**Hand-over note: visit to an equipment supplier for line-building and river-works contractors**

They want a cargo hexacopter, a six-rotor freight drone, to sell and rent out to crews whose sites have no road. They expect to take 300 a year.

**Freight.** 20 kg, as two drops of 10 kg or as one load slung between both points. The slings end in loops of 8 mm cord. Loss of power must not drop the freight.

**Flight.** 17 minutes (0.28 h) of loaded hover near sea level, with 20% of the charge left. Site charging is planned around a draw of 7.6 kW in loaded hover. Full lift must be at least 1.5 times the take-off weight. Airspeed goes up to 12 m/s. It flies set routes by satellite position and must know its height above the ground when it sets freight down.

**Packs.** They already own them: 51.8 V, 13 Ah, 74 x 238 x 150 mm, 3.4 kg each, with live female XT90 plugs rated 45 A steady and 90 A peak.

**Size and mass.** At most 3.0 m across in flight, because the clearings are small. In the van it must stand within a 1.4 m circle and 1.0 m of height. At most 40 kg with packs and without freight, so that two people can lift it.

**Handling.** Rental crews change often. One person must make it ready, stow it and change packs without tools. No single careless knock may undo anything that was set by hand. Broken blades and legs are replaced on site with hand tools.

**Surroundings.** Outdoors, -10 to 40 °C, damp air, dust and drizzle. Crews set it down hard: allow three times its laden weight.

## Design

## What 20 kg of freight does to the rest

I start from a mass budget of 32.1 kg with packs. The aluminium and nylon chosen below overrun it by 4.1 kg, so I size for 36.2 kg plus freight: 56.2 kg, or 551 N. Each rotor hovers at 92 N. At full speed, 3,719 rpm, it gives 160 N.

The load cases are:
- **Arm:** 160 N upward at the rotor.
- **Landing:** 3 x 551 / 4 = 413 N on each leg.
- **Freight:** all 20 kg on one release, once the other has opened.

## Disc, packs and van set the layout

Ideal hover power for an 870 mm propeller is 92^1.5 / √(2 x 1.225 x 0.594) = 731 W. I assume 58% overall efficiency, so six need 7.6 kW.

| Choice | Option | Result |
|---|---|---|
| Propeller | 760 mm | 8.7 kW, over the limit |
| | 960 mm | 2.99 m across; a hanging arm would clear the ground by only 15 mm |
| | **870 mm** | 7.6 kW, 2.72 m across, 55 mm between tips |
| Packs | three | 14 minutes |
| | five | 8.3 kW |
| | **four** | 2,694 Wh x 0.8 / 7,600 W = 17.0 minutes |
| Stowing the arms | sideways | the motor's rim reaches 497 mm from the pin, but the next fold is 478 mm away |
| | upward | about 1.17 m high |
| | **downward** | motors hang 105 mm above the ground |
| Pack place | on the hub | about 1.01 m high with the antenna mast |
| | **on a tray below it** | 857 mm high |

The rotors stand 925 mm from the centre and the folds 478 mm. The arm plane is 640 mm above the ground.

## A fold that thrust keeps shut

The fold pin lies across the arm, 38 mm below its axis. Thrust therefore presses the butting faces together above the pin. The moment is 160 N x 447 mm = 72 N m. Even if the faces bear only at the arm's axis, the 8 mm pin sees 72 / 0.038 = 1.9 kN, or 19 MPa in double shear.

The latch only holds the arm's weight. An outer arm of about 2.1 kg gives some 8 N m, or 100 N at the latch, which works 78 mm above the pin; a hard landing triples that. Its curved slot draws in a catch pin and ends in a dwell, so load cannot turn it open. The catch pin is an eccentric with 0.3 mm of throw, which takes up the scatter between pieces. A sprung button must be pressed by 2.5 mm before the latch turns, so one knock cannot open it.

The arm tube is 40 x 1.5 mm. At its clamp it carries 160 x 387 / 1,683 mm³ = 37 MPa. The cast root is weakest where its round begins: 160 x 525 / 2,161 = 39 MPa. Stiffness matters more than strength here. I estimate that the pod nods at 135 Hz, while the blades pass at 2 x 3,719 / 60 = 124 Hz. The pod's back wall is 8 mm thick for this reason.

## Rotor: torque, bearings, blades

Full speed takes 6.3 N m, against 5 N m rated and 7.2 N m peak. Hover takes 6.3 x (2,800 / 3,719)² = 3.6 N m. The motor drives directly.

At 12 m/s the propeller rocks its shaft by an estimated 11 N m. The two 6901 bearings stand 44 mm apart and share this as 250 N each.

Each blade pivots on an 8 mm shoulder screw. Spin pulls it straight, and it folds by hand. Its pull is an estimated 3.6 kN, which gives 3,600 / (22 x 11) = 15 MPa beside the eye. A solid nylon root 11 mm thick would mould with voids, so a skin is moulded over a core.

## Dropping freight, but only on command

Each release is a 6 mm pin across a fork with a 12 mm gap, drawn by a servo. Shut, horn and link lie in one line, so the pin cannot creep back without power. Drawing it under 10 kg takes about 70 N x 16 mm = 1.1 N m, against 1.6 N m rated. With 20 kg on one pin I expect 2.2 N m, above the rating for a quarter of a second but below the 5 N m stall.

The releases sit 216 mm apart on a plate clamped to two cross tubes. With all 20 kg on one pin, the nearer tube carries 120 N at each clamp: 120 x 230 / 331 mm³ = 83 MPa, or 144 MPa at full lift.

## Legs

The legs are 25 x 1 mm tube, splayed 20°. At the socket's mouth a hard landing gives 413 x 200 / 435 mm³ = 190 MPa, without counting the cross tube's help.

## Pieces at 300 a year

| Pieces | Material | Process and what it asks |
|---|---|---|
| Arm, leg, cross and skid tubes | 7075-T6 | sawn; holes drilled in jigs |
| Bottom plate, deck | 7075-T6 | laser-cut flat |
| Arm root | A356 | investment cast; the hollow narrows outward so that one core draws |
| Hinge halves | 6061-T6 | milled from one shared extrusion |
| Pod, blade clamp, leg socket, tray hanger | 6061-T6 | milled |
| Latch | 7075-T6 | milled, anodised |
| Motor base and bell | 6061-T6 | turned |
| Hinge pin | stainless 420 | turned, hardened, ground |
| Motor shaft, retainer, release and catch pins | stainless 303 | turned |
| Blades, cores, tees | PA6-GF30 | injection moulded; even walls |
| Canopy, lower shell | ASA | injection moulded; 2.4 mm wall |
| Collars, skid caps | EPDM | rubber moulded |
| Tray, fences, payload plate, sensor strip | phenolic laminate | routed; inside corners rounded |

Carbon tube would be lighter. I take aluminium because clamps and drilled holes load the wall locally, and I accept the mass.

Bought parts are stators, magnet rings, bearings, speed controllers, avionics, servos, fuses, connectors and fasteners.

## 330 A through a folding airframe

Hover draws 147 A, or 37 A a pack; the peak is 330 A, or 83 A a pack. Both lie within the plugs' ratings while the packs share evenly. Without fuses all four packs would feed a short circuit, so each pack's plus lead runs to a slow 100 A fuse under the tray. If one pack is lost, the other three carry 330 / 3 = 110 A each for the seconds of full lift; that is only 10% above the fuse's rating, so they do not blow as well. Their plugs are then 22% over their peak rating, and at 147 / 3 = 49 A in hover 9% over the steady one, so the aircraft must land at once. Two blocks hold the fuses in pairs and join their outlets. They weigh 0.14 kg, which I count with the wiring. Four trunk wires rise from the tray to a heavy-copper board between the hub plates, and each arm plugs into that board.

An arm's leads run inside root and tube. Folding takes 54 mm of lead and 65 mm is laid in. A stiff sleeve guides the leads back into both bores. The compass stands on a mast, away from these currents, and a rangefinder looks down from its own strip.

## Building and mending it

1. Fit the board to the bottom plate.
2. Build each arm on the bench, set its speed cap, run it without blades, then screw it on.
3. Add lower shell, legs and tray, then deck and avionics.
4. Add cross tubes, skids, payload plate and releases.
5. Close the canopy, then fit blades and packs.

A pack is unplugged and unstrapped, lifted over a 10 mm fence and drawn out forward. A blade comes off once both shoulder screws and the clamp's top plate are out. A leg is held by bolts, split tees and its tray hanger's clamp.

## Check against the brief

| Target | Verdict |
|---|---|
| 20 kg, two drops | to be tested: pins and tubes hold by calculation, the pin at 342 x 12 / 4 / 21 mm³ = 49 MPa at full lift; the nylon tees and laminate plate need a proof load |
| 8 mm cord loops | met: 12 mm gap, 13 mm above the pin |
| No drop without power | met: linkage in line |
| 17 minutes; 7.6 kW | missed: just reached at 56.2 kg, with nothing left for the wiring's mass. The propellers must grow to 920 mm: 7.6 x 870 / 920 = 7.2 kW leaves about 2 kg for wiring and longer arms, and the hanging motors 55 mm above the ground; a hover test must bear out the assumed 58%. At 40 °C, with those 2 kg, even they take 7.6 / √0.92 = 7.9 kW and give 16.4 minutes: still larger ones must be worked out, or the buyer asked whether the target covers hot days |
| Lift 1.5 times weight | to be tested: the speed cap below leaves 960 x (3,662 / 3,719)² = 931 N of calculated thrust, and 931 / 551 = 1.69, but just 1.5 at 40 °C with 2 kg of wiring |
| 12 m/s | to be tested |
| Position and height | position met by the satellite receiver; height missed with freight more than about 0.4 m wide, which hides the ground from the rangefinder; it must move from its strip to under a pod, where it sees past freight up to about 1.8 m wide that hangs still; how its lead passes the fold and the arm's strain reliefs, and how it is fixed to the pod, must be worked out; swinging freight is to be tested |
| Their packs and plugs | to be tested: 37 A steady and 83 A peak if the packs share evenly, the peak only 8% under its rating; how far old and new packs may differ must be worked out from their measured resistance |
| 3.0 m in flight | met: 2.72 m, or 2.87 m with 920 mm propellers |
| 1.4 m circle, 1.0 m high | height met: 857 mm; circle missed: 1.25 m with blades folded upward, but only the motor's own drag keeps the rotor from letting them swing down, and a jolt can overcome it, after which they reach about 1.45 m across; a tie from blade to arm must be added and isn't in the model yet |
| 40 kg | to be tested: 36.2 kg before wiring and fuses |
| One person, no tools | met: button, latch, straps and plugs work by hand; to be tested at the outer packs, which pass between fence and leg sockets with under 2 mm to spare; if they bind, the sockets must be shorter |
| No single knock | met at the arms: button, then latch; met at the safety stop button, which only a twist releases, where a plain latching one would let go at a second push; to be tested at plugs, blades and straps, which hold by friction and by hook and loop |
| Site repair | met: hex keys and spanners; blades are changed in pairs of like weight, with fresh thread lock |
| Three times weight on landing | to be tested: legs at 190 MPa if all four share, 380 MPa if one skid takes it all, against a yield of about 500 MPa; one corner alone would see 760 MPa by the same sum, so the cross tube's help must be worked out and, if it is too little, the legs' wall thickened; tees need a drop test |
| Weather | to be tested: motors are open, with varnished windings; the power board, behind open leg windows, needs a protective coat that the model lacks; flight time must be measured with packs at -10 °C, which give less charge |

**Trade-offs**
- Aluminium and nylon put the aircraft 4.1 kg over its budget.
- Warm, moist blades may flutter from about 4,200 rpm, only 13% above full speed. The speed controllers are set to cap the rotors where they lift 1.5 times the weight with 2 kg of wiring, 571 N, in air of 40 °C, which is 8% thinner: 3,719 x √(1.5 x 571 / (0.92 x 960)) = 3,662 rpm, so that flutter lies 15% above. The loads above stay reckoned at 3,719 rpm, on the safe side. For 920 mm blades on longer arms, cap, flutter and nodding must be worked out again, and flutter tested on warm, moist blades.
- The pod's nodding lies only 9% above blade passing, by estimate. This stays open: it must be measured on a built arm before release, and the arm tube or pod stiffened if it lies lower.
- The motors' supply has no contactor; the pack plugs are the isolator. That a fuse breaks the short circuit of fully charged packs is to be tested.

The model that follows has neither the 920 mm propellers nor the rangefinder under a pod yet, and it lacks the blade ties and the power board's coat. I hold its release for all four and for the nodding test: the rangefinder protects people, and the propellers settle the arms and blade moulds.

design.py (build123d, millimetres) builds the pieces and their assembly, and ends with product, the parts list, where each made piece names the folder of its shop programs. Its other words: bodies: what moves as one, the first standing still; joins: how the copies of a body hold; joints: a tree, each at 0 in the pose drawn; stops: copies that meet at the end of a range; loops: pins that close a linkage; springs: their two ends; cables: drawn only; order: each copy with the way it comes from, and how far; show: about six seconds of the product at work; carries: the load of its use; yearly: how many are made in a year; spec: the ratings, loads, sizes and flows of such a product; drives: what moves each axis; tools: tool points with their payload; balances: it walks, flies, swims or balances; tolerances: datums, sizes and fits that matter, by piece. Part 1 of 4:

FILE: design.py
"""Cargo hexacopter: six folding arms, four packs, two servo releases. The nose is -y."""
import functools
import math

from build123d import *


# ---------------------------------------------------------------- layout
ARMS = 6
ARM_Z = 640
ROTOR_R = 925
FOLD_R = 478
FOLD_RANGE = 90
BLADE_ANGLES = (89, -31, 28, 95, -24, 25)  # where each propeller stands, from +x
CLEAR = {3: 3.4, 4: 4.5, 5: 5.5}  # clearance holes
PITCH = {3: 0.5, 4: 0.7, 5: 0.8, 6: 1, 8: 1.25}
SLIP = 0.05  # play of a reamed or bored slip fit
PRESS = 0.03

# ---------------------------------------------------------------- arm root; heights are from the arm plane
ROOT_X = (112, 212, 400)  # inner end, end of the box, start of the round
ROOT_W, ROOT_H, ROOT_CORNER = 60, 44, 14
ROOT_DRAFT = 1.5
ROOT_WALLS = (1.8, 1.9, 2, 2.5)  # at the three stations and the tip; the room narrows for its core
SPIGOT_LEAD = 0.8  # on the turned end that the hinge grips
TUBE_D, TUBE_WALL = 40, 1.5
POST_D, POST_THREAD = 8, 10
POSTS = [(x, y) for x in (126, 153, 180) for y in (-12, 12)]
GLUE = 0.1
TRUNK_WIRE, ARM_WIRE, PHASE_WIRE, SIGNAL_WIRE, SERVO_WIRE = 6.2, 5.2, 4.2, 2.5, 1.4  # 8, 10 and 12 AWG silicone wire, and light leads
ARM_LANES, ARM_SLEEVE = ((2.6, -1), (-2.6, -1), (0, 2)), 12.5  # an arm's plus, minus and signal leads, and their sleeve in the fold
RELIEF_T, RELIEF_SLIT, RELIEF_GRIP = 5, 1, 0.2  # rubber plugs that are slit to go over those leads
COLLAR_X, COLLAR_GROOVE = (192, 204), (195.5, 200.5)
COLLAR_LIP, COLLAR_SEAT = 5, 2.5

# ---------------------------------------------------------------- hub
PLATE_T = 2
PLATE_INSET = 10
DECK_Z = ROOT_H / 2 + PLATE_T
DECK_LOBE, DECK_WAIST = (189, 33), 148
DECK_HOLE_R, DECK_HOLE_D, DECK_SLOT = 76, 40, (58, 14)  # a window over each arm's plug, a slot over the terminals
SHELL_R, NOSE_R, SHELL_CORNER, SHELL_WALL = 200, 203, 16, 2.4
CANOPY_ROWS = ((0, 0), (40, 2.5), (44, 6))  # height, inset
SHOULDER = (58, 75)
BELLY_ROWS = ((0, 0), (-29, 2.5), (-42, 8))
DOME_FOOT = (43, ((0, -194), (104, -138), (135, -30), (135, 50), (108, 162), (0, 186)))
DOME_CREASE = (76, ((0, -150), (114, -52), (120, -28), (122, 45), (98, 154), (0, 174)))
RIDGE_ROWS = ((40, ((193, 50), (110, 90))), (68, ((125, 46), (100, 58))))  # over each side arm: height, outer and inner corner
PANEL_ANGLES, PANEL_W, PANEL_Z, PANEL_DEPTH = (30, 150, 210, 330), 80, 18, 2
CROWN_Z, CROWN_R = 85, 2000
MAST_SEAT_D, MAST_SEAT_Z, MAST_CHEEK = 26, (81.5, 85.5), (10, 2.4, 3)  # two cheeks on the foot's flats keep the compass's heading
TOWER_AT, TOWER_D, TOWER_BORE = (179, 43), 11, 7
TAB_W, TAB_T, TAB_H, RIM_SCREW_Z, INSERT = 16, 3.4, 13, 7, (4, 3)
DIMPLE_Z, DIMPLE_DEPTH = -1.5, 2.9  # the wall steps in under each tab and stays even
LAMPS_X, LAMP_Z, LAMP_D = (-34, -21), 27, 7
BUTTON_X, BUTTON_Z, BUTTON_D, BUTTON_DEPTH, BUTTON_HEAD = 28, 18, 16, 28, (28, 20)  # head: diameter and height
STUB, STUB_ANGLE, STUB_AT, STUB_THREAD = (10, 24), 210, (28, -8), (6.4, 8)  # the radio's antenna; a second stands opposite
TRUNK_AT, TRUNK_SLOT = (0, 150), (36, 16)  # where the battery wires enter the hub
LOOM_AT, LOOM_D = (102, 58), 14  # where the payload leads leave it
BOARD_R, BOARD_T, STANDOFF_L = 76, 2.4, 12
BOARD_HOLES = [(x, y) for x in (-58, 58) for y in (-33, 33)]
OUTLET_R, OUTLET_LEG, PULSE_AT = 52, (2.6, 7.5), (64, 16)  # an arm's sockets: the power pins, their diameter and setback; the pulse pins
INLETS, TERMINAL, LUG = [(x, 30) for x in (-21, -7, 7, 21)], 10, (10, 1.2, 7.6, 20)  # lug: palm, its thickness, barrel, reach
TERMINAL_PINS = (4.435, 1.1, 1.85)  # three by three: pitch, pin and hole
FEED_R, FEED_ANGLES, HEADER_AT, STOP_AT = 54, (30, 150, 210, 330), (0, -62), (0, -52)  # the board's small sockets
SENSOR, SENSOR_AT, SENSOR_WINDOW = (30, 16, 38), (-12, 92), (15, 8)
CLINCH_D = 4.2
PAD_T = 3
CONTROLLER, POWER_MODULE, RADIO, CAN_HUB, REGULATOR = (72, 54, 16), (34, 46, 14), (76, 54, 20), (50, 62, 16), (32, 46, 13)
CONTROLLER_AT, POWER_MODULES_AT, RADIO_AT, CAN_HUB_AT, REGULATOR_AT = (0, -8), [(x, -116) for x in (-20, 20)], (0, 116), (-98, 58), (98, 58)
FOOT_D, FOOT_FLANGE, FOOT_H, FOOT_STUB, FOOT_BORE, FOOT_RELIEF = 10, (18, 4), 45, 16, 25, (6.2, 3)
FOOT_FLATS, SEAL_T = 16, 0.8  # its flats, and the 1 mm sealing washer as squeezed
MAST_D, MAST_BORE, MAST_L = 6, 4, 100
PUCK_D, PUCK_H, PUCK_SOCKET = 70, 15, 10
PUCK_WELL = 6  # the lead's way above the mast

# ---------------------------------------------------------------- fold; x from the butting faces
BODY_AF, HINGE_L, SOCKET_DEPTH, CABLE_BORE = 46, 60, 44, 33
RIB_W, RIB_Z, RAIL_Y = 16, 26, 24
EAR_L, EAR_Y, EAR_Z, EAR_FILLET, PINCH_Y = 12, 32, (-9, 5), 4.5, 27.5
SLIT_W, SLIT_DEPTH = 1.5, 28
CLOCK_FROM_MOUTH, CLOCK_D = 20, 4.2  # the screw that clocks a tube in its clamp
PIN_Z, PIN_D, LUG_R, LUG_FOOT, LUG_FILLET = -38, 8, 10, 17, 5.5
FORK_W, LUG_W, LUG_PLAY = 30, 12, 0.2
HEEL, HEEL_SOLE = (-16, -8), 6  # the heel's flat, from the pin; it meets the inner half when the arm hangs
BUSH_D, BUSH_L, BUSH_MOUTH = 10, LUG_W - 0.2, 0.3
PIN_HEAD, CLIP_D, CLIP_T = (12, 2), 6, 0.7  # DIN 6799
PIN_R, PIN_GROOVE, PIN_END = (PIN_D - SLIP) / 2, (-FORK_W - 0.2, -FORK_W - 1), -FORK_W - 3
LATCH_X, CATCH_X, CATCH_D, CATCH_L, CATCH_SEAT = -10, 23, 6, 16, 8.5
CATCH_SHANK, CATCH_THROW, CATCH_SLOT = 8, 0.3, (1.5, 1.2)  # the catch pin is an eccentric, which a driver turns to set the latch's draw
BLOCK_Z, LATCH_BLOCK, CATCH_BLOCK = 36.5, (-32, 0), (14, 32)
LATCH_R, LATCH_TIP, LATCH_BACK, LATCH_FINGER, LATCH_RANGE = 10.5, 45, 12, (6, 17), 90
LATCH_LEAD, LATCH_FREE, LATCH_DRAW = 0.6, 1, 0.03  # rise of the cam, room behind the pin, and how far the cam's dwell draws it
LOCK_D, LOCK_NECK, LOCK_TOP = 9, 6, 53  # the button behind the latch; its shoulder stands in a notch under the latch's hub
LOCK_FLOOR, LOCK_TRAVEL, LOCK_CATCH, LOCK_BORE = 22, 3, 2.5, (6, 12)
LOCK_SPRING = (0.6, 5.6, 9, 20)  # wire, outside, coils, free length: 5 N at rest, 8 N pressed
SHOULDER_D, SHOULDER_THREAD = 8, 11  # ISO 7379
SHIM_T, LATCH_T, SPRING_GAP = 1, 5.8, 0.6  # washer, then latch or blade root, then two disc springs in series, each this high
DISC_SPRING = (8.2, 16, 0.4)  # DIN 2093 C 16
LATCH_STACK = SHIM_T + LATCH_T + 2 * SPRING_GAP
LOCK_X = LATCH_X - LATCH_R - LOCK_NECK / 2 - 0.2
LOCK_FOOT, LOCK_SHOULDER = LOCK_FLOOR + LOCK_TRAVEL, BLOCK_Z + SHIM_T + LOCK_CATCH

# ---------------------------------------------------------------- pod and motor; x from the rotor's axis
POD_R, POD_BACK, POD_CORNER, POD_Z, POD_CHINE, POD_EDGE = 45, -70, 14, (-21, 14), 12, 2
POD_WALL, POD_ROOF, POD_MOUTH, POD_WAY = 2, 3.5, -117, 20  # walls
POD_BULKHEAD = 8  # the back wall, which carries the motor from the clamp and keeps it from nodding
COVER_T, COVER_INSET, COVER_BOSS, POCKET_FILLET = 1.5, 1, 4.5, 5.5
COVER_SCREWS = [(x, s * y) for x, y in ((-48, 40.5), (20, 35)) for s in (-1, 1)]
ESC, ESC_X, ESC_SCREWS, ESC_SINK, ESC_PAD = (80, 37, 18), -4, (-34, 26), 3.5, (48, 33, 1)  # it hangs on two bosses and gives its heat to the cover
PHASE_X, PHASE_PITCH, PHASE_SOCKET = 13, 5.5, (5, 3)  # three bullet sockets in its side
SEAL_ANGLE, SEAL_SQUEEZE, SEAL_HOLES_R = 120, 0.3, 2.7  # the vent through which the phase wires pass in their seal
DRAIN_X, DRAIN_D = -58, 4  # lets out condensation
MOTOR_PCD, SPIGOT_D, SPIGOT_H = 46, 28, 3
BASE_STEPS = ((56, 19), (95, 22.5), (35, 30), (30, 64))  # foot, rim, stator shoulder, tower: diameter and top
BASE_TAPER = (4, 2.8)
BASE_VENT_R, BASE_VENT_D, VENTS = 37, 12, 6
SHAFT_D, BEARING_D, BEARING_W, BEARING_PRESS, BASE_BORE = 12, 24, 6, 0.01, 21  # 6901 in an M6 seat
SHAFT_PRESS = 0.05  # H7/u7 in the bell, whose seat takes the propeller's rocking
STATOR_D, STATOR_Z, SLOTS, POLES, AIR_GAP = 87, (30, 52), 36, 40, 0.5
RING_D, RING_BORE, RING_Z = 97, 93, (25, 55)
BELL_D, BELL_BORE, BELL_LIP, BELL_FLOOR, BELL_TOP, BELL_EDGE = 100, 90, 2.5, 65, 68, 3
BELL_HUB, BELL_VENT_R, BELL_VENT_D, BELL_GROOVE = (40, 76), 33, 18, (97, 60, 63)
SHAFT_HEAD, SHAFT_THREAD, END_PLAY, RETAINER = (16, 4), 10, 0.05, (15, 2)  # the end play is set by the shaft's shim
CLAMP_W, CLAMP_T, CLAMP_PLATE_T, CLAMP_WINDOW, PIVOT_R = 30, 8, 3, 25, 35
CLAMP_SCREWS = [(x, y) for x in (-8, 8) for y in (-10.5, 10.5)]
BLADE_T, BLADE_SCREW_L = 11, 20
BLADE_STACK = SHIM_T + BLADE_T + 2 * SPRING_GAP
PIVOT_SEAT = BLADE_SCREW_L - BLADE_STACK - CLAMP_PLATE_T  # the blade screw's shoulder stands so deep in an H7 bore
PIVOT_BOSS = (13, SHOULDER_THREAD + PIVOT_SEAT - CLAMP_T)  # under the clamp, for the screw's whole thread
PLATE_PIVOT_D = SHOULDER_D + SLIP
BLADE_ROOT_R, BLADE_BACK, BLADE_ROOT_HALF, BLADE_ROOT_L, BLADE_BUSH_D, BLADE_RANGE = 17, 16.5, 18, 25, 12, 90
BLADE_BUSH = (SHOULDER_D + SLIP, BLADE_BUSH_D - SLIP, BLADE_T - 0.2)  # bore, outside, length; bonded in
BLADE_ROWS = (  # from the pivot: leading edge, trailing edge, pitch in degrees, thickness
    (10, 14, -14, 0, 10.4), (24, 15, -15, 0, 10.4), (45, 19, -23, 11, 10.2), (70, 25, -38, 19, 9.4), (100, 28, -44, 18, 8.5),
    (150, 28, -42, 15, 7.5), (220, 24, -36, 12, 6), (290, 19, -28, 10, 4.4), (350, 13, -21, 8, 3), (385, 8, -16, 7, 2.2), (400, 1, -12, 7, 1.6))
CORE_ROWS = (  # the blade's core, on its camber line: leading edge, trailing edge, thickness
    (10, 11, -11, 4), (24, 12, -12, 4), (45, 16, -19, 4), (70, 22, -24, 4), (100, 25, -24, 4), (150, 24, -20, 3.4), (220, 19, -12, 2.4), (283, 13, -2, 1.7))
CORE_INSET, CORE_BOSS, CORE_PIN, CORE_PIP = 3, 18, 11, 2.4  # skin round its root, the boss and the moulded hole of its eye, its pips
CORE_PIPS = ((95, -10), (95, 14), (175, -4), (175, 12), (250, 4))  # they centre it in the skin's mould

# ---------------------------------------------------------------- landing gear; heights are from the floor
LEG_D, CROSS_D, GEAR_WALL = 25, 22, 1
LEG_Y, LEG_SPLAY, LEG_L = 75, 20, 609.5
SKID_X, SKID_L, SLEEVE_D, SLEEVE_L = 360, 574, 38, 170
CAP_L, CAP_END = 14, 4
CROSS_Z, CROSS_GAP = 185, 19
SOCKET_FLANGE, SOCKET_CORNER, SOCKET_BOSS, SOCKET_FLATS = (33, 58, 7), 6, 32, 31
SOCKET_WEDGE, SOCKET_FLOOR, SOCKET_BOLT, SOCKET_L = 16, 12, 42, 52  # along the leg
SOCKET_SCREWS = [(x, y) for x in (-9, 9) for y in (-22, 22)]
TEE_WALL, TEE_GAP, TEE_EAR_D, TEE_EAR_Z = 2.8, 0.4, 9, 4.5
TEE_RUN, TEE_BRANCH = 24, 48
CROSS_TEE_EARS, SKID_TEE_EARS = [(-32, 17.8), (-32, -17.8)], [(-19.5, 30), (19.5, 30)]
TEE_BOSS = 16  # seat of the bolt that goes through the tee's middle and its tube
PEG_D, PEG_H, PEG_FROM_END = 6, 2.5, 14  # each half of a cross tee stands in a hole of the cross tube
HANGER_Z, HANGER_D, HANGER_H, HANGER_ARM, HANGER_LUG, HANGER_BLEND, HANGER_SLIT = 415, 32, 12, (8, 8), (12, 26, 21), 6, 3.2

# ---------------------------------------------------------------- tray and payload plate
TRAY, TRAY_CORNER, TRAY_Z = (390, 324, 4), 62, 396
TRAY_TOP = TRAY_Z + TRAY[2]
TRAY_BOLT_X, TRAY_SPARES = 172, [(185, -75), (182, -55)]
FENCE_X, FENCE_Y, FENCE_TAB, FENCE_TABS = 156, 123, 40, (-97, 0, 97)
END_FENCE, SIDE_FENCE = (302, 10), (248, 20)  # a pack is lifted over the low end fence and drawn out forward
STRAP_X, STRAP_Y, STRAP_W, STRAP_T, STRAP_SLOT = 162, 45, 30, 1.5, (4.5, 35)
PACK, PACK_PITCH, MAT = (74, 238, 150), 75, (304, 236, 2)
PACK_Z = TRAY_TOP + MAT[2]
PACKS_X = [(k - 1.5) * PACK_PITCH for k in range(4)]
XT90 = {"body": (21, 10.8), "nose": (18.4, 8.2), "deep": 11, "pin": 4.5, "pitch": 11}
XT60 = {"body": (15.6, 8.2), "nose": (13.4, 6), "deep": 8, "pin": 3.5, "pitch": 7.2}
PLUG_Y, PLUG_SCREWS, PLUG_CUTOUT = -148, 17, (23, 12)
SOCKET_H, SOCKET_BACK, PLUG_H, ARM_PLUG_BACK = 8, 3, 46, 12
SADDLE_Y, SADDLE_SCREWS, SADDLE_W, SADDLE_T, SADDLE_R, SADDLE_DROP, SADDLE_BEND = -78, 19, 14, 1, 10, 8, 1.5
SADDLE_FOOT, SADDLE_TROUGH, SADDLE_CORNER = 25, 6, 5
SINK_D, SINK_HEAD = 9.2, 8.96  # ISO 10642 M4
RISER_AT, RISER_SLOT = (22, 146), (32, 16)
FUSE_BLOCK, FUSE_AT, FUSE_SCREWS = (58, 48, 42), (102, -86), 20  # one under each side of the tray, with the fuses of two packs
CLIP, CLIP_SCREWS, CLIP_GAP = (38, 14, 8), 15, 0.4
PAYLOAD_Z = CROSS_Z + CLIP[1]
PAYLOAD_PLATE, PAYLOAD_CLIP_X = (162, 280, 5), 70
STRIP, STRIP_X = (45, 196, 4), -214
RANGEFINDER, RANGEFINDER_Y, RANGEFINDER_SCREWS = (35, 21, 14), -36, 12
STRIP_SPARES = [(0, 5), (0, 25)]
LOOM_WIRE, TIE_T, TIE_W, CROSS_TIES, LEG_TIES = 3, 1, 3.5, (125, 215), (500, 300)
RELEASE_Y = -108
FRAME_X, FRAME_Y, FRAME_H, FRAME_BACK, FRAME_CORNER, FORK_X, FORK_GAP, FORK_ROOF = (-78, 14), (-19, 8), 36, 5, 3, -18, 12, 12
FRAME_SCREWS = [(-12, -4), (10, -4)]
SERVO, SERVO_X, SERVO_Z, SERVO_SCREWS, SERVO_FLANGE = (40, 38, 20), -48, -16, (24, 5), 2.5  # standard servo, holes at 48 x 10
SERVO_SEAMS = (15, 32)
RELEASE_Z, RELEASE_D, RELEASE_TIP, RELEASE_FLAT = -28, 6, 11, 1.5
GUIDE_D, GUIDE_L = 8, 6  # ISO 3547 bushes, two in the near cheek and one in the far
GUIDES_X = (FORK_X, FORK_X + GUIDE_L, FORK_GAP / 2)
HORN_X, HORN_R, HORN_T, LINK_L, LINK_T, LINK_PLAY, SERVO_RANGE = SERVO_X - 10, 16, 4, 21, 2, 0.2, 85
LINK_W, LINK_EYE_D = 8, 4.6
LINK_BUSH = (3.1, LINK_EYE_D - 0.08, LINK_T + 2 * LINK_PLAY)  # bore, outside, length
# Shut, horn and link lie in one line that falls toward the pin; through the stroke the link stays nearly in line with the pin.
HORN_DIP = math.asin((SERVO_Z - RELEASE_Z) / (HORN_R + LINK_L))
CRANK_X, CRANK_Z = HORN_X + HORN_R * math.cos(HORN_DIP), SERVO_Z - HORN_R * math.sin(HORN_DIP)
EYE_X = HORN_X + (HORN_R + LINK_L) * math.cos(HORN_DIP)
LINK_Y = -RELEASE_FLAT - LINK_PLAY - LINK_T
HORN_Y = LINK_Y - LINK_PLAY - HORN_T

UP, DOWN = (0, 0, 1), (0, 0, -1)
BASE = (Align.CENTER, Align.CENTER, Align.MIN)
ROOT_END = FOLD_R - HINGE_L + SOCKET_DEPTH
ROOT_CLOCK_X = FOLD_R - HINGE_L + CLOCK_FROM_MOUTH
TUBE_X = (FOLD_R + HINGE_L - SOCKET_DEPTH, ROTOR_R + POD_MOUTH + SOCKET_DEPTH)
TUBE_L = TUBE_X[1] - TUBE_X[0]
TUBE_CLOCKS = (SOCKET_DEPTH - CLOCK_FROM_MOUTH, TUBE_L - SOCKET_DEPTH + CLOCK_FROM_MOUTH)
LEG_BOLT_Z = LEG_L - SOCKET_BOLT + SOCKET_FLOOR
HUB_UNDER = ARM_Z - DECK_Z
LEG_TEE_Z = LEG_L + SOCKET_FLOOR - (HUB_UNDER - CROSS_Z) / math.cos(math.radians(LEG_SPLAY))
SKID_Z = SLEEVE_D / 2
BOARD_Z = STANDOFF_L - DECK_Z
BOARD_TOP = BOARD_Z + BOARD_T
TRUNK_Z = BOARD_TOP + TERMINAL + LUG[2] / 2
ESC_Z = POD_Z[0] + ESC_PAD[2]
PHASES_Z = [ESC[2] / 2 + PHASE_PITCH * k for k in (-1, 0, 1)]
CLAMP_Z = BELL_HUB[1]
BLADE_Z = CLAMP_Z + CLAMP_T + SHIM_T + BLADE_T / 2


# ---------------------------------------------------------------- features that many pieces share
def polar(r, angle):
    return r * math.cos(math.radians(angle)), r * math.sin(math.radians(angle))


def turned(point, angle):
    return polar(math.hypot(*point), math.degrees(math.atan2(point[1], point[0])) + angle)


def facing(at, way):
    """A place whose z points along way."""
    return Location(Plane(at, z_dir=way))


def leg_x(z):
    return SKID_X - (z - SKID_Z) * math.tan(math.radians(LEG_SPLAY))


def drill(points, way, d, depth):
    """Round holes in the part being built."""
    with Locations(*[facing(p, way) for p in points]):
        Cylinder(d / 2, depth, align=BASE, mode=Mode.SUBTRACT)


def tap(points, way, m, depth):
    """Blind threads, drilled three pitches deeper."""
    drill(points, way, m, depth)
    drill(points, way, m - PITCH[m], depth + 3 * PITCH[m])


def lead_in(at, way, d, size):
    """A 45 degree chamfer on the mouth of a bore."""
    with Locations(facing(at, way)):
        Cone(d / 2 + size, d / 2, size, align=BASE, mode=Mode.SUBTRACT)


def block(x, y, z, mode=Mode.ADD):
    with Locations((sum(x) / 2, sum(y) / 2, sum(z) / 2)):
        Box(abs(x[1] - x[0]), abs(y[1] - y[0]), abs(z[1] - z[0]), mode=mode)


def half_section(points, plane=Plane.XZ):
    """Radius and height of a round piece, to revolve."""
    with BuildSketch(plane) as sketch:
        Polygon(*points, align=None)
    return sketch.sketch


def near(vertices, points):
    return [v for v in vertices if any(math.dist((v.X, v.Y), p) < 0.01 for p in points)]


def ring(bore, outside, length):
    with BuildPart() as part:
        Cylinder(outside / 2, length, align=BASE)
        drill([(0, 0, 0)], UP, bore, length)
    return part.part


def bush(bore, outside, length, mouth=0, edge=0.3):
    with BuildPart() as part:
        r, out = bore / 2, outside / 2
        revolve(half_section([(r, 0), (out - edge, 0), (out, edge), (out, length - edge), (out - edge, length), (r, length)]), Axis.Z)
        if mouth:
            lead_in((0, 0, length), DOWN, bore, mouth)
    return part.part


ARM_ANGLES = [360 / ARMS * k for k in range(ARMS)]
ROOT_POSTS = [turned(p, a) for a in ARM_ANGLES for p in POSTS]
TOWERS = [turned((TOWER_AT[0], s * TOWER_AT[1]), a) for a in ARM_ANGLES for s in (-1, 1)]
SOCKET_BOLTS = [turned((leg_x(HUB_UNDER) + x, leg + y), a) for a in (0, 180) for leg in (-LEG_Y, LEG_Y) for x, y in SOCKET_SCREWS]
MOTOR_SCREWS = [polar(MOTOR_PCD / 2, 45 + 90 * k) for k in range(4)]
SEAL_AT, SEAL_HOLES = polar(BASE_VENT_R, SEAL_ANGLE), [polar(SEAL_HOLES_R, 180 + 120 * k) for k in range(3)]
DECK_HOLES = [polar(DECK_HOLE_R, a) for a in ARM_ANGLES]


# ---------------------------------------------------------------- arm root and collar
def root_section(x, blend=0, inset=0):
    """The root across x: a box with drafted sides at blend 0, the round at 1."""
    half, high, corner, lean = ROOT_W / 2 - inset, ROOT_H / 2 - inset, ROOT_CORNER - inset, math.radians(ROOT_DRAFT)
    centre = (half - (high - corner) * math.tan(lean) - corner / math.cos(lean), high - corner)
    arc = [(centre[0] + u, centre[1] + v) for u, v in (polar(corner, a) for a in (ROOT_DRAFT, 45, 90))]
    box = [(half, 0), ((half + arc[0][0]) / 2, arc[0][1] / 2), *arc, (0, high)]
    round_ = [polar(TUBE_D / 2 - inset, a) for a in (0, 12, 24, 42, 60, 90)]
    quarter = [(a + (c - a) * blend, b + (d - b) * blend) for (a, b), (c, d) in zip(box, round_)]
    upper = quarter + [(-y, z) for y, z in quarter[-2::-1]]
    points = [Vector(x, y, z) for y, z in upper + [(y, -z) for y, z in upper[-2::-1]]]
    edges = []
    for a, b, c in zip(points[::2], points[1::2], points[2::2]):
        straight = (b - a).cross(c - b).length < 1e-6
        edges.append(Edge.make_line(a, c) if straight else Edge.make_three_point_arc(a, b, c))
    return Face(Wire(edges))


@functools.cache
def root_body(room=False):
    """The root's outside, or the room in it."""
    walls = ROOT_WALLS if room else (0, 0, 0, 0)
    steps = [k / 6 for k in range(7)]
    with BuildPart() as part:
        loft([root_section(ROOT_X[0], 0, walls[0]), root_section(ROOT_X[1], 0, walls[1])], ruled=True)
        loft([root_section(ROOT_X[1] + (ROOT_X[2] - ROOT_X[1]) * t, 0.25 * t + 0.75 * t * t * (3 - 2 * t), walls[1] + (walls[2] - walls[1]) * t) for t in steps])
        if room:
            loft([root_section(ROOT_X[2], 1, walls[2]), root_section(ROOT_END, 1, walls[3])], ruled=True)
        else:
            extrude(root_section(ROOT_X[2], 1), ROOT_END - ROOT_X[2], dir=(1, 0, 0))
    return part.part


def make_arm_root():
    with BuildPart() as part:
        add(root_body())
        chamfer(part.faces().sort_by(Axis.X)[-1].edges(), SPIGOT_LEAD)
        add(root_body(True), mode=Mode.SUBTRACT)
        drill([(x, y, ROOT_H / 2) for x, y in POSTS], DOWN, POST_D + GLUE, ROOT_H)
        drill([(ROOT_CLOCK_X, 0, TUBE_D / 2)], DOWN, CLOCK_D, TUBE_D / 2)
    return part.part


def make_root_post():
    # Bonded through the root, so that the plates' screws pull on metal
    with BuildPart() as part:
        add(bush(4 - PITCH[4], POST_D, ROOT_H))
        drill([(0, 0, 0)], UP, 4, POST_THREAD)
        drill([(0, 0, ROOT_H)], DOWN, 4, POST_THREAD)
    return part.part


def strain_relief(outline):
    with BuildPart() as part:
        with BuildSketch():
            add(outline)
            plus, minus, signal = ARM_LANES
            with Locations((0, plus[1])):
                SlotCenterToCenter(plus[0] - minus[0], ARM_WIRE - RELIEF_GRIP, mode=Mode.SUBTRACT)
            with Locations(signal):
                Circle((SIGNAL_WIRE - RELIEF_GRIP) / 2, mode=Mode.SUBTRACT)
            Rectangle(RELIEF_SLIT, ROOT_H, align=(Align.CENTER, Align.MIN), mode=Mode.SUBTRACT)
        extrude(amount=RELIEF_T, dir=UP)
    return part.part


def make_root_strain_relief():
    return strain_relief(Plane.YZ.to_local_coords(root_section(0, inset=ROOT_WALLS[0] - 0.2)))


def make_pod_strain_relief():
    return strain_relief(Face(Wire.make_circle(POD_WAY / 2 + 0.2)))


def make_root_collar():
    with BuildPart() as part:
        extrude(root_section(COLLAR_X[0], inset=-COLLAR_SEAT), COLLAR_X[1] - COLLAR_X[0], dir=(1, 0, 0))
        for start, end in ((COLLAR_X[0], COLLAR_GROOVE[0]), (COLLAR_GROOVE[1], COLLAR_X[1])):
            extrude(root_section(start, inset=-COLLAR_LIP), end - start, dir=(1, 0, 0))
        extrude(root_section(COLLAR_X[0]), COLLAR_X[1] - COLLAR_X[0], dir=(1, 0, 0), mode=Mode.SUBTRACT)
    return part.part


# ---------------------------------------------------------------- shells
def side_r(angle):
    return NOSE_R if angle % 180 == 90 else SHELL_R


def shell_plan(z, inset, corner=None):
    """Twelve sides: one square to each arm, one between each two."""
    corners, step = [], 180 / ARMS
    for angle in (step * k for k in range(2 * ARMS)):
        a, b = side_r(angle) - inset, side_r(angle + step) - inset
        corners.append(turned((a, (b - a * math.cos(math.radians(step))) / math.sin(math.radians(step))), angle))
    with BuildSketch(Plane.XY.offset(z)) as sketch:
        Polygon(*corners, align=None)
        fillet(sketch.vertices(), corner or SHELL_CORNER - inset)
    return sketch.sketch


def dome_plan(z, wall):
    t = (z - DOME_FOOT[0]) / (DOME_CREASE[0] - DOME_FOOT[0])
    right = [Vector(a + (c - a) * t, b + (d - b) * t) for (a, b), (c, d) in zip(DOME_FOOT[1], DOME_CREASE[1])]
    right = [p - p.normalized() * 0.85 * wall for p in right]
    left = [Vector(-p.X, p.Y) for p in right]
    with BuildSketch(Plane.XY.offset(z - 0.75 * wall)) as sketch:
        with BuildLine():
            ThreePointArc(left[1], right[0], right[1])
            Polyline(*right[1:5])
            ThreePointArc(right[4], right[5], left[4])
            Polyline(*left[4:0:-1])
        make_face()
    return sketch.sketch


LEAN = CANOPY_ROWS[1][1] / CANOPY_ROWS[1][0]


def panel_plan(angle, z, back, half):
    return Face(Wire.make_polygon([(*turned(p, angle), z) for p in ((back, -half), (back + 10, -half - 5), (back + 10, half + 5), (back, half))]))


@functools.cache
def canopy_body(wall=0):
    """The canopy's outside, or with a wall the room under it."""
    with BuildPart() as dome:
        loft([dome_plan(DOME_FOOT[0], wall), dome_plan(CROWN_Z + 1, wall)], ruled=True)
        with Locations((0, 0, CROWN_Z - CROWN_R)):
            Sphere(CROWN_R - wall, rotation=(0, 90, 90), mode=Mode.INTERSECT)
    drops = (0, 0.4 * wall, 0.95 * wall)
    insets = (wall, wall, 0.5 * wall)
    with BuildPart() as part:
        rows = [shell_plan(z - drop, inset + more) for (z, inset), drop, more in zip(CANOPY_ROWS, drops, insets)]
        loft([*rows, shell_plan(SHOULDER[0] - wall, SHOULDER[1], 6)], ruled=True)
        for angle in PANEL_ANGLES:  # sunk panels, open toward the top
            rows = [(z, side_r(angle) - LEAN * z - PANEL_DEPTH - wall) for z in (PANEL_Z - wall, SHOULDER[0])]
            loft([panel_plan(angle, z, back, PANEL_W / 2 + wall + z / 20) for z, back in rows], ruled=True, mode=Mode.SUBTRACT)
        add(dome.part)
        for side in (-1, 1):
            loft([Face(Wire.make_polygon([(side * x, s * y, z - 1.15 * wall) for (x, y), s in zip((outer, inner, inner, outer), (1, 1, -1, -1))])) for z, (outer, inner) in RIDGE_ROWS], ruled=True)
        if not wall:
            with BuildSketch(Plane.XY.offset(MAST_SEAT_Z[1])), GridLocations(0, FOOT_FLATS + MAST_CHEEK[1] + 0.2, 1, 2):
                RectangleRounded(*MAST_CHEEK[:2], 0.8)
            extrude(amount=MAST_CHEEK[2], taper=1)
        with Locations((0, 0, MAST_SEAT_Z[0])):
            Cone(MAST_SEAT_D / 2, MAST_SEAT_D / 2 + (0.5 if wall else -0.5), MAST_SEAT_Z[1] - MAST_SEAT_Z[0], align=BASE, mode=Mode.SUBTRACT if wall else Mode.ADD)
    return part.part


def arm_notches():
    """Openings for the six collars, in the shell being built."""
    for angle in ARM_ANGLES:
        opening = root_section(COLLAR_X[0] - 3, inset=-COLLAR_SEAT).rotate(Axis.Z, angle)
        extrude(opening, 20, dir=(*polar(1, angle), 0), mode=Mode.SUBTRACT)


def on_shell(angle, across, z):
    """A point on the side of the canopy or, under the seam, of the lower shell, and the way out of it."""
    lean = LEAN if z > 0 else BELLY_ROWS[1][1] / BELLY_ROWS[1][0]
    return Vector(*turned((side_r(angle) - lean * z, across), angle), z), Vector(*polar(1, angle), lean).normalized()


TAB_ANGLES = [a + 180 / ARMS for a in ARM_ANGLES]
RIM_SCREWS = [on_shell(a, 0, RIM_SCREW_Z) for a in TAB_ANGLES]
LAMPS = [on_shell(270, x, LAMP_Z) for x in LAMPS_X]
BUTTON = on_shell(270, BUTTON_X, BUTTON_Z)
STUBS = [on_shell(STUB_ANGLE - a, *STUB_AT) for a in (0, 180)]
CANOPY_HOLES = [*((p, CLEAR[3]) for p in RIM_SCREWS), *((p, LAMP_D + GLUE) for p in LAMPS), (BUTTON, BUTTON_D + GLUE), ((Vector(0, 0, MAST_SEAT_Z[1]), Vector(UP)), 8.5)]


@functools.cache
def canopy_moulding():
    with BuildPart() as part:
        add(canopy_body())
        add(canopy_body(SHELL_WALL), mode=Mode.SUBTRACT)
        arm_notches()
    return part.part


def make_canopy():
    with BuildPart() as part:
        add(canopy_moulding())
        for (at, out), d in CANOPY_HOLES:
            drill([at + out], -out, d, 7)
    return part.part


@functools.cache
def belly_body(wall=0):
    """The lower shell's outside with its screw wells, or with a wall the room in it."""
    floor = BELLY_ROWS[-1][0]
    with BuildPart() as part:
        loft([shell_plan(z + wall * rise, inset + wall * more) for (z, inset), rise, more in zip(BELLY_ROWS, (0, 0.2, 1), (1, 1, 0.7))], ruled=True)
        with Locations(*[(x, y, floor) for x, y in TOWERS]):
            d, top = (TOWER_D, -DECK_Z) if wall else (TOWER_BORE, -DECK_Z - SHELL_WALL)
            Cone(d / 2 + 0.3, d / 2, top - floor, align=BASE, mode=Mode.SUBTRACT)
        for angle in () if wall else TAB_ANGLES:
            rows = ((floor, side_r(angle) - DIMPLE_DEPTH - 0.7), (DIMPLE_Z, side_r(angle) - DIMPLE_DEPTH))
            loft([tab_plan(angle, z, back, side_r(angle) + 2, TAB_W - 3) for z, back in rows], ruled=True, mode=Mode.SUBTRACT)
    return part.part


@functools.cache
def belly_moulding():
    floor = BELLY_ROWS[-1][0]
    with BuildPart() as part:
        add(belly_body())
        add(belly_body(SHELL_WALL), mode=Mode.SUBTRACT)
        for angle in TAB_ANGLES:  # tabs that take the canopy's screws
            face = side_r(angle) - SHELL_WALL
            rows = ((-35, face - TAB_T - 1.3, face - 3.6), (-29, face - TAB_T - 1.2, face - 1.5), (0, face - TAB_T - 0.8, face + 1))
            add(loft([tab_plan(angle, *row) for row in rows], ruled=True, mode=Mode.PRIVATE) & belly_body())
            loft([tab_plan(angle, 0, face - TAB_T - 0.8, face), tab_plan(angle, TAB_H, face - TAB_T - 0.55, face - LEAN * TAB_H)], ruled=True)
        arm_notches()
        drill([(x, y, -DECK_Z) for x, y in TOWERS], DOWN, CLEAR[3], SHELL_WALL)
        with BuildSketch(Plane.XY.offset(floor - 1)):
            for side in (-1, 1):  # windows for the leg sockets
                for y in (-LEG_Y, LEG_Y):
                    with Locations((side * (leg_x(HUB_UNDER) + 1.5), y)):
                        RectangleRounded(SOCKET_FLANGE[0] + 7, SOCKET_FLANGE[1] + 2, SOCKET_CORNER + 2)
                    with Locations((side * (leg_x(ARM_Z + floor) + 0.5), y)):
                        Circle(SOCKET_BOSS / 2 + 2)
            with Locations(TRUNK_AT):
                SlotOverall(*TRUNK_SLOT)
            with Locations(LOOM_AT):
                Circle(LOOM_D / 2)
        extrude(amount=SHELL_WALL + 6, taper=-1, mode=Mode.SUBTRACT)
    return part.part


def tab_plan(angle, z, inner, outer, width=TAB_W):
    half = width / 2 - z / 50
    return Face(Wire.make_polygon([(*turned(p, angle), z) for p in ((inner, -half), (outer, -half), (outer, half), (inner, half))]))


def make_lower_shell():
    with BuildPart() as part:
        add(belly_moulding())
        for at, out in RIM_SCREWS:
            drill([at], -out, INSERT[0], 9)
        for at, out in STUBS:
            drill([at + out], -out, STUB_THREAD[0] + GLUE, 5)
    return part.part


# ---------------------------------------------------------------- hub plates, board, mast
def make_bottom_plate():
    with BuildPart() as part:
        extrude(shell_plan(0, PLATE_INSET), PLATE_T)
        with BuildSketch():
            with Locations(*ROOT_POSTS, *SOCKET_BOLTS):
                Circle(CLEAR[4] / 2)
            with Locations(*TOWERS, *BOARD_HOLES):
                Circle(CLINCH_D / 2)
            with Locations(TRUNK_AT):
                SlotOverall(TRUNK_SLOT[0] + 4, TRUNK_SLOT[1] + 8)
            with Locations(LOOM_AT):
                Circle(LOOM_D / 2 + 2)
            RegularPolygon(52, ARMS)  # air for the board
        extrude(amount=PLATE_T, mode=Mode.SUBTRACT)
    return part.part


def make_deck():
    with BuildPart() as part:
        with BuildSketch() as plan:
            (reach, half), waist = DECK_LOBE, polar(DECK_WAIST, 180 / ARMS)
            Polygon(*[turned(p, a) for a in ARM_ANGLES for p in ((reach, -half), (reach, half), waist)], align=None)
            fillet(plan.vertices(), 8)
            with Locations(*ROOT_POSTS):
                Circle(CLEAR[4] / 2, mode=Mode.SUBTRACT)
            with Locations(*DECK_HOLES):
                Circle(DECK_HOLE_D / 2, mode=Mode.SUBTRACT)
            with Locations((0, INLETS[0][1])):
                SlotOverall(*DECK_SLOT, mode=Mode.SUBTRACT)
        extrude(amount=PLATE_T)
    return part.part


def make_power_board():
    with BuildPart() as part:
        with BuildSketch():
            RegularPolygon(BOARD_R, 2 * ARMS, major_radius=False, rotation=90 / ARMS)
            with Locations(*BOARD_HOLES):
                Circle(1.6, mode=Mode.SUBTRACT)
            with Locations(*[turned((OUTLET_R, s * XT60["pitch"] / 2), a) for a in ARM_ANGLES for s in (-1, 1)]):
                Circle((OUTLET_LEG[0] + GLUE) / 2, mode=Mode.SUBTRACT)
            with Locations(*INLETS), GridLocations(TERMINAL_PINS[0], TERMINAL_PINS[0], 3, 3):
                Circle(TERMINAL_PINS[2] / 2, mode=Mode.SUBTRACT)
        extrude(amount=BOARD_T)
    return part.part


def make_damping_pad():
    with BuildPart() as part:
        with BuildSketch():
            RectangleRounded(CONTROLLER[0] - 4, CONTROLLER[1] - 4, 4)
        extrude(amount=PAD_T)
    return part.part


def foot_outline():
    """Radius and height of the mast foot: M8 stub, relief, flange, stem."""
    flange, r, top, neck = FOOT_FLANGE[0] / 2, FOOT_D / 2, FOOT_FLANGE[1], FOOT_RELIEF[0] / 2
    return [(3.2, -FOOT_STUB), (4, 0.8 - FOOT_STUB), (4, -FOOT_RELIEF[1]), (neck, -FOOT_RELIEF[1]), (neck, 0), (flange, 0), (flange, top - 1), (flange - 1, top),
            (r + 1, top), (r, top + 1), (r, FOOT_H - 0.8), (r - 0.8, FOOT_H)]


def make_mast_foot():
    with BuildPart() as part:
        revolve(half_section([(0, -FOOT_STUB), *foot_outline(), (0, FOOT_H)]), Axis.Z)
        for side in (-1, 1):
            block((-FOOT_FLANGE[0], FOOT_FLANGE[0]), (side * FOOT_FLATS / 2, side * FOOT_FLATS), (0, FOOT_FLANGE[1]), Mode.SUBTRACT)
        drill([(0, 0, FOOT_H)], DOWN, MAST_D + GLUE, FOOT_BORE)
        drill([(0, 0, FOOT_H)], DOWN, MAST_BORE, FOOT_H + FOOT_STUB)
    return part.part


def make_mast():
    return ring(MAST_BORE, MAST_D, MAST_L)


# ---------------------------------------------------------------- fold
BODY_CORNER = BODY_AF / 2 * math.tan(math.pi / 8)


def clamp_section(top, ears=None, keel=None):
    """Half the end view of a tube clamp, from the top down: rib, octagon, ear, and the keel that gives the lugs."""
    flat, c = BODY_AF / 2, BODY_CORNER
    side = [(flat, EAR_Z[1]), (ears, EAR_Z[1]), (ears, EAR_Z[0]), (flat, EAR_Z[0])] if ears else []
    lower = [(flat, -c), (FORK_W / 2, FORK_W / 2 - flat - c), (FORK_W / 2, keel)] if keel else [(flat, -POD_CHINE), (POD_CHINE, -flat)]
    return [(RIB_W / 2, top), (RIB_W / 2, flat), (c, flat), (flat, c), *side, *lower]


def clamp_body(points, start, end):
    with BuildSketch(Plane.YZ.offset(start)) as sketch:
        Polygon(*points, *[(-y, z) for y, z in reversed(points)], align=None)
    extrude(sketch.sketch, abs(end - start), dir=(math.copysign(1, end - start), 0, 0))


def clamp_mouth(mouth, way, rail):
    """Ears, tube seat, slit and screw holes of the clamp being built; way points from its mouth inward."""
    x = lambda depth: mouth + way * depth
    with BuildSketch(Plane.XY.offset(EAR_Z[0])) as ears:
        corners = [(x(0), EAR_Y), (x(EAR_L), EAR_Y), (x(EAR_L), rail), (x(EAR_L + 2 * EAR_FILLET), rail)]
        Polygon(*corners, *[(a, -b) for a, b in reversed(corners)], align=None)
        fillet(near(ears.vertices(), [(x(EAR_L), s * rail) for s in (-1, 1)]), EAR_FILLET)
        fillet(near(ears.vertices(), [(x(EAR_L), s * EAR_Y) for s in (-1, 1)]), 3)
    extrude(ears.sketch, EAR_Z[1] - EAR_Z[0], dir=UP)
    drill([(mouth, 0, 0)], (way, 0, 0), TUBE_D + SLIP, SOCKET_DEPTH)
    lead_in((mouth, 0, 0), (way, 0, 0), TUBE_D + SLIP, 0.5)
    block((mouth, x(SLIT_DEPTH)), (-EAR_Y, EAR_Y), (-SLIT_W / 2, SLIT_W / 2), Mode.SUBTRACT)
    pinch = [(x(EAR_L / 2), s * PINCH_Y, 0) for s in (-1, 1)]
    drill(pinch, UP, CLEAR[4], EAR_Z[1])
    drill(pinch, DOWN, 4, -EAR_Z[0])
    drill([(x(CLOCK_FROM_MOUTH), 0, RIB_Z)], DOWN, 4, RIB_Z)


def lug_profile(way, heel):
    """Side view of a lug, from the half that lies toward way."""
    under = -BODY_AF / 2
    rise = math.sqrt(LUG_R ** 2 + 2 * LUG_R * LUG_FILLET)
    with BuildSketch(Plane.XZ) as sketch:
        tangent = LUG_R / (LUG_R + LUG_FILLET)
        flank = math.atan2(under - PIN_Z, LUG_FOOT) - math.acos(LUG_R / math.hypot(LUG_FOOT, under - PIN_Z))
        outline = [(-way * LUG_FILLET * tangent, PIN_Z + rise * tangent), (0, PIN_Z + rise), (0, under + 2), (way * (LUG_FOOT + 10), under + 2), (way * (LUG_FOOT + 10), under),
                   (way * LUG_FOOT, under), (way * LUG_R * math.cos(flank), PIN_Z + LUG_R * math.sin(flank)), (0, PIN_Z)]
        Polygon(*outline, align=None)
        fillet(near(sketch.vertices(), [(way * LUG_FOOT, under)]), LUG_FILLET)
        with Locations((0, PIN_Z)):
            Circle(LUG_R)
        if heel:
            reach = under - PIN_Z
            corners = [(reach - HEEL_SOLE, HEEL[0]), (reach, HEEL[1])]
            touch = [math.atan2(z, x) + s * math.acos(LUG_R / math.hypot(x, z)) for (x, z), s in zip(corners, (-1, 1))]
            rim = [(LUG_R * math.cos(a), LUG_R * math.sin(a)) for a in touch]
            Polygon(*[(-way * x, PIN_Z + z) for x, z in (rim[0], corners[0], (reach, HEEL[0]), corners[1], rim[1], (0, 0))], align=None)
        with Locations((-way * LUG_FILLET, PIN_Z + rise)):
            Circle(LUG_FILLET, mode=Mode.SUBTRACT)
    return sketch.sketch


def hinge_half(way):
    """What both halves share, in the part being built; both are cut from one extrusion."""
    clamp_body(clamp_section(RIB_Z, RAIL_Y, -BODY_AF / 2), 0, way * HINGE_L)
    clamp_mouth(way * HINGE_L, -way, RAIL_Y)
    drill([(0, 0, 0)], (way, 0, 0), CABLE_BORE, HINGE_L)
    lead_in((0, 0, 0), (way, 0, 0), CABLE_BORE, 1)


def make_inner_hinge():
    with BuildPart() as part:
        extrude(lug_profile(-1, False), FORK_W / 2, both=True)
        block((-HINGE_L, HINGE_L), (-(LUG_W + LUG_PLAY) / 2, (LUG_W + LUG_PLAY) / 2), (PIN_Z - LUG_R, -BODY_AF / 2), Mode.SUBTRACT)
        hinge_half(-1)
        block(LATCH_BLOCK, (-RIB_W / 2, RIB_W / 2), (RIB_Z, BLOCK_Z))
        drill([(LOCK_X, 0, BLOCK_Z)], DOWN, LOCK_D, BLOCK_Z - LOCK_FLOOR)
        lead_in((LOCK_X, 0, BLOCK_Z), DOWN, LOCK_D, 0.5)
        tap([(LATCH_X, 0, BLOCK_Z)], DOWN, 6, SHOULDER_THREAD + 2)
        drill([(0, -FORK_W / 2, PIN_Z)], (0, 1, 0), PIN_D, FORK_W)
        lead_in((0, -FORK_W / 2, PIN_Z), (0, 1, 0), PIN_D, 0.5)
    return part.part


def make_outer_hinge():
    with BuildPart() as part:
        extrude(lug_profile(1, True), LUG_W / 2, both=True)
        hinge_half(1)
        block(CATCH_BLOCK, (-RIB_W / 2, RIB_W / 2), (RIB_Z, BLOCK_Z))
        drill([(CATCH_X, -CATCH_THROW, BLOCK_Z)], DOWN, CATCH_SHANK, CATCH_SEAT)
        lead_in((CATCH_X, -CATCH_THROW, BLOCK_Z), DOWN, CATCH_SHANK, 0.5)
        drill([(0, -LUG_W / 2, PIN_Z)], (0, 1, 0), BUSH_D, LUG_W)
        lead_in((0, -LUG_W / 2, PIN_Z), (0, 1, 0), BUSH_D, 0.5)
    return part.part


def make_hinge_bush():
    return bush(PIN_D, BUSH_D + PRESS, BUSH_L, BUSH_MOUTH)


def make_hinge_pin():
    with BuildPart() as part:
        r, head, (near_flank, far_flank) = PIN_R, PIN_HEAD[0] / 2, PIN_GROOVE
        revolve(half_section([(0, PIN_HEAD[1]), (head - 0.5, PIN_HEAD[1]), (head, PIN_HEAD[1] - 0.5), (head, 0), (r, 0), (r, near_flank), (CLIP_D / 2, near_flank),
                              (CLIP_D / 2, far_flank), (r, far_flank), (r, PIN_END + 0.5), (r - 0.5, PIN_END), (0, PIN_END)]), Axis.Z)
    return part.part


def catch_outline():
    """Radius and height of the catch pin's shank, from its foot up."""
    r = (CATCH_SHANK - SLIP) / 2
    return [(r - 0.5, 0), (r, 0.5), (r, CATCH_SEAT)]


def make_catch_pin():
    """Drawn at mid-setting, with its throw across the arm. The shut latch lies over its shank."""
    with BuildPart() as part:
        revolve(half_section([(0, 0), *catch_outline(), (0, CATCH_SEAT)]), Axis.Z)
        with Locations((0, CATCH_THROW, CATCH_SEAT)):
            Cylinder(CATCH_D / 2, CATCH_L - CATCH_SEAT, align=BASE)
        block((-CATCH_SLOT[0] / 2, CATCH_SLOT[0] / 2), (-CATCH_D, CATCH_D), (CATCH_L - CATCH_SLOT[1], CATCH_L), Mode.SUBTRACT)
    return part.part


def make_latch():
    """Turns about its origin. The slot's outer flank is a shallow cam that draws the catch pin in, and ends in a dwell.
    Shut, the button's shoulder stands in the notch; open, the finger meets the button's neck."""
    reach, half = CATCH_X - LATCH_X, LATCH_R - 1.5
    with BuildPart() as part:
        with BuildSketch() as plan:
            finger = (LOCK_NECK / 2, LOCK_NECK / 2 + LATCH_FINGER[0])
            outline = [(0, -half), (finger[0], -half), (finger[0], -LATCH_FINGER[1]), (finger[1], -LATCH_FINGER[1]), (finger[1], -LATCH_BACK), (LATCH_TIP, -LATCH_BACK), (LATCH_TIP, half), (0, half)]
            Polygon(*outline, align=None)
            fillet(near(plan.vertices(), outline[2:-1]), 2.2)
            Circle(LATCH_R)
            fillet([v for v in plan.vertices() if abs(math.hypot(v.X, v.Y) - LATCH_R) < 0.01 and v.X > 0], 2.2)
            mouth = math.degrees(math.asin((half + 3) / reach))
            middle = reach - LATCH_FREE / 2 - LATCH_DRAW
            dwell = Edge.make_three_point_arc(*[polar(middle, mouth * share) for share in (0, 1 / 6, 1 / 3)])
            rise = Edge.make_tangent_arc(dwell @ 1, dwell % 1, polar(middle + LATCH_LEAD, mouth))
            SlotArc(Wire([dwell, rise]), CATCH_D + LATCH_FREE, mode=Mode.SUBTRACT)
            Circle((SHOULDER_D + SLIP) / 2, mode=Mode.SUBTRACT)
        extrude(amount=LATCH_T)
        drill([(LOCK_X - LATCH_X, 0, 0)], UP, LOCK_D + 0.2, LOCK_CATCH)
    return part.part


def lock_outline():
    """Radius and height of the button's outside, from its foot up."""
    r, neck = (LOCK_D - SLIP) / 2, LOCK_NECK / 2
    return [(r - 0.3, LOCK_FOOT), (r, LOCK_FOOT + 0.3), (r, LOCK_SHOULDER), (neck, LOCK_SHOULDER), (neck, LOCK_TOP - 0.5), (neck - 0.5, LOCK_TOP)]


def make_latch_button():
    with BuildPart() as part:
        revolve(half_section([(0, LOCK_FOOT), *lock_outline(), (0, LOCK_TOP)]), Axis.Z)
        drill([(0, 0, LOCK_FOOT)], UP, *LOCK_BORE)
    return part.part


def make_button_spring():
    wire, outside = LOCK_SPRING[:2]
    return ring(outside - 2 * wire, outside, LOCK_TRAVEL + LOCK_BORE[1])

def make_arm_tube():
    with BuildPart() as part:
        with BuildSketch(Plane.YZ):
            Circle(TUBE_D / 2)
            Circle(TUBE_D / 2 - TUBE_WALL, mode=Mode.SUBTRACT)
        extrude(amount=TUBE_L)
        drill([(x, 0, 0) for x in TUBE_CLOCKS], UP, CLOCK_D, TUBE_D / 2)
    return part.part


# ---------------------------------------------------------------- pod and motor
def pod_plan(inset=0):
    with BuildSketch() as sketch:
        with BuildLine():
            r, back = POD_R - inset, POD_BACK + inset
            Polyline((0, r), (back, r), (back, -r), (0, -r))
            ThreePointArc((0, -r), (r, 0), (0, r))
        make_face()
        fillet(sketch.vertices().group_by(Axis.X)[0], POD_CORNER - inset)
    return sketch.sketch


EDGE_ENDS = [(POD_BACK, s * (POD_R - POD_CORNER)) for s in (-1, 1)]


def make_pod_housing():
    with BuildSketch() as pocket:
        add(pod_plan(POD_WALL))
        split(bisect_by=Plane.YZ.offset(POD_BACK + POD_BULKHEAD))
        with Locations(*COVER_SCREWS):
            Circle(COVER_BOSS, mode=Mode.SUBTRACT)
        offset(amount=-POCKET_FILLET)
        offset(amount=POCKET_FILLET)
    with BuildPart() as part:
        extrude(pod_plan().moved(Pos(0, 0, POD_Z[0])), POD_Z[1] - POD_Z[0], dir=UP)
        chamfer(part.faces().sort_by(Axis.Z)[-1].edges(), POD_EDGE)
        block((POD_BACK, POD_BACK + POD_EDGE), [y for _, y in EDGE_ENDS], (POD_Z[1] - POD_EDGE, POD_Z[1]))
        with Locations(*[(x - 1, y, POD_Z[1] - POD_EDGE - 1) for x, y in EDGE_ENDS]):  # the chamfer runs out beside the clamp
            Cone(0, POD_EDGE + 1, POD_EDGE + 1, align=BASE, mode=Mode.SUBTRACT)
        clamp_body(clamp_section(RIB_Z), POD_MOUTH, POD_BACK)
        with BuildSketch(Plane.XY.offset(EAR_Z[0])) as blends:  # where the ears' cutter runs out
            corners = [(POD_BACK, BODY_AF / 2 + EAR_FILLET), (POD_BACK - EAR_FILLET, BODY_AF / 2 + EAR_FILLET)]
            Polygon(*corners, *[(x, -y) for x, y in reversed(corners)], align=None)
            with Locations(*[(corners[1][0], s * corners[1][1]) for s in (-1, 1)]):
                Circle(EAR_FILLET, mode=Mode.SUBTRACT)
        extrude(blends.sketch, EAR_Z[1] - EAR_Z[0], dir=UP)
        clamp_mouth(POD_MOUTH, 1, BODY_AF / 2)
        extrude(pocket.sketch.moved(Pos(0, 0, POD_Z[0])), POD_Z[1] - POD_ROOF - POD_Z[0], dir=UP, mode=Mode.SUBTRACT)
        seats = [(x, 0, ESC_Z + ESC[2]) for x in ESC_SCREWS]
        with Locations(*seats):
            Cylinder(COVER_BOSS, POD_Z[1] - POD_ROOF - ESC_Z - ESC[2], align=BASE)
        tap(seats, UP, 3, 8)
        drill([(POD_MOUTH, 0, 0)], (1, 0, 0), POD_WAY, POD_BACK - POD_MOUTH + POD_BULKHEAD + 1)
        drill([(0, 0, POD_Z[1])], DOWN, SPIGOT_D + SLIP, POD_ROOF)
        lead_in((0, 0, POD_Z[1]), DOWN, SPIGOT_D + SLIP, 0.5)
        drill([(*SEAL_AT, POD_Z[1])], DOWN, BASE_VENT_D, POD_ROOF)
        lead_in((*SEAL_AT, POD_Z[1]), DOWN, BASE_VENT_D, 0.5)
        drill([(x, y, POD_Z[1]) for x, y in MOTOR_SCREWS], DOWN, CLEAR[4], POD_ROOF)
        tap([(x, y, POD_Z[0]) for x, y in COVER_SCREWS], UP, 3, 8)
    return part.part


def make_pod_cover():
    with BuildPart() as part:
        extrude(pod_plan(COVER_INSET), COVER_T, dir=UP)
        drill([(x, y, 0) for x, y in COVER_SCREWS], UP, CLEAR[3], COVER_T)
        drill([(DRAIN_X, 0, 0)], UP, DRAIN_D, COVER_T)
    return part.part


def base_outline():
    """Radius and height of the motor base's outside, from the spigot up."""
    low, (foot, rim, shoulder, tower) = POD_Z[1], BASE_STEPS
    return [(SPIGOT_D / 2 - 0.5, low - SPIGOT_H), (SPIGOT_D / 2, low - SPIGOT_H + 0.5), (SPIGOT_D / 2, low), (foot[0] / 2, low), (foot[0] / 2, foot[1]),
            (rim[0] / 2 - BASE_TAPER[0], foot[1]), (rim[0] / 2, foot[1] + BASE_TAPER[1]),
            (rim[0] / 2, rim[1]), (shoulder[0] / 2, rim[1]), (shoulder[0] / 2, shoulder[1]), (tower[0] / 2, shoulder[1]), (tower[0] / 2, tower[1] - 0.5), (tower[0] / 2 - 0.5, tower[1])]


BEARINGS_Z = (POD_Z[1], BASE_STEPS[3][1] - BEARING_W)


def base_inside():
    """The same of its bore, from the top down."""
    seat, low, top = (BEARING_D - BEARING_PRESS) / 2, POD_Z[1] - SPIGOT_H, BASE_STEPS[3][1]
    return [(seat + 0.4, top), (seat, top - 0.4), (seat, BEARINGS_Z[1]), (BASE_BORE / 2, BEARINGS_Z[1]), (BASE_BORE / 2, BEARINGS_Z[0] + BEARING_W), (seat, BEARINGS_Z[0] + BEARING_W), (seat, low + 0.4), (seat + 0.4, low)]


def make_motor_base():
    with BuildPart() as part:
        revolve(half_section(base_outline() + base_inside()), Axis.Z)
        drill([(x, y, POD_Z[1]) for x, y in MOTOR_SCREWS], UP, 4, BASE_STEPS[1][1] - POD_Z[1])
        drill([(*polar(BASE_VENT_R, 360 / VENTS * k), BASE_STEPS[0][1]) for k in range(VENTS)], UP, BASE_VENT_D, 4)
    return part.part
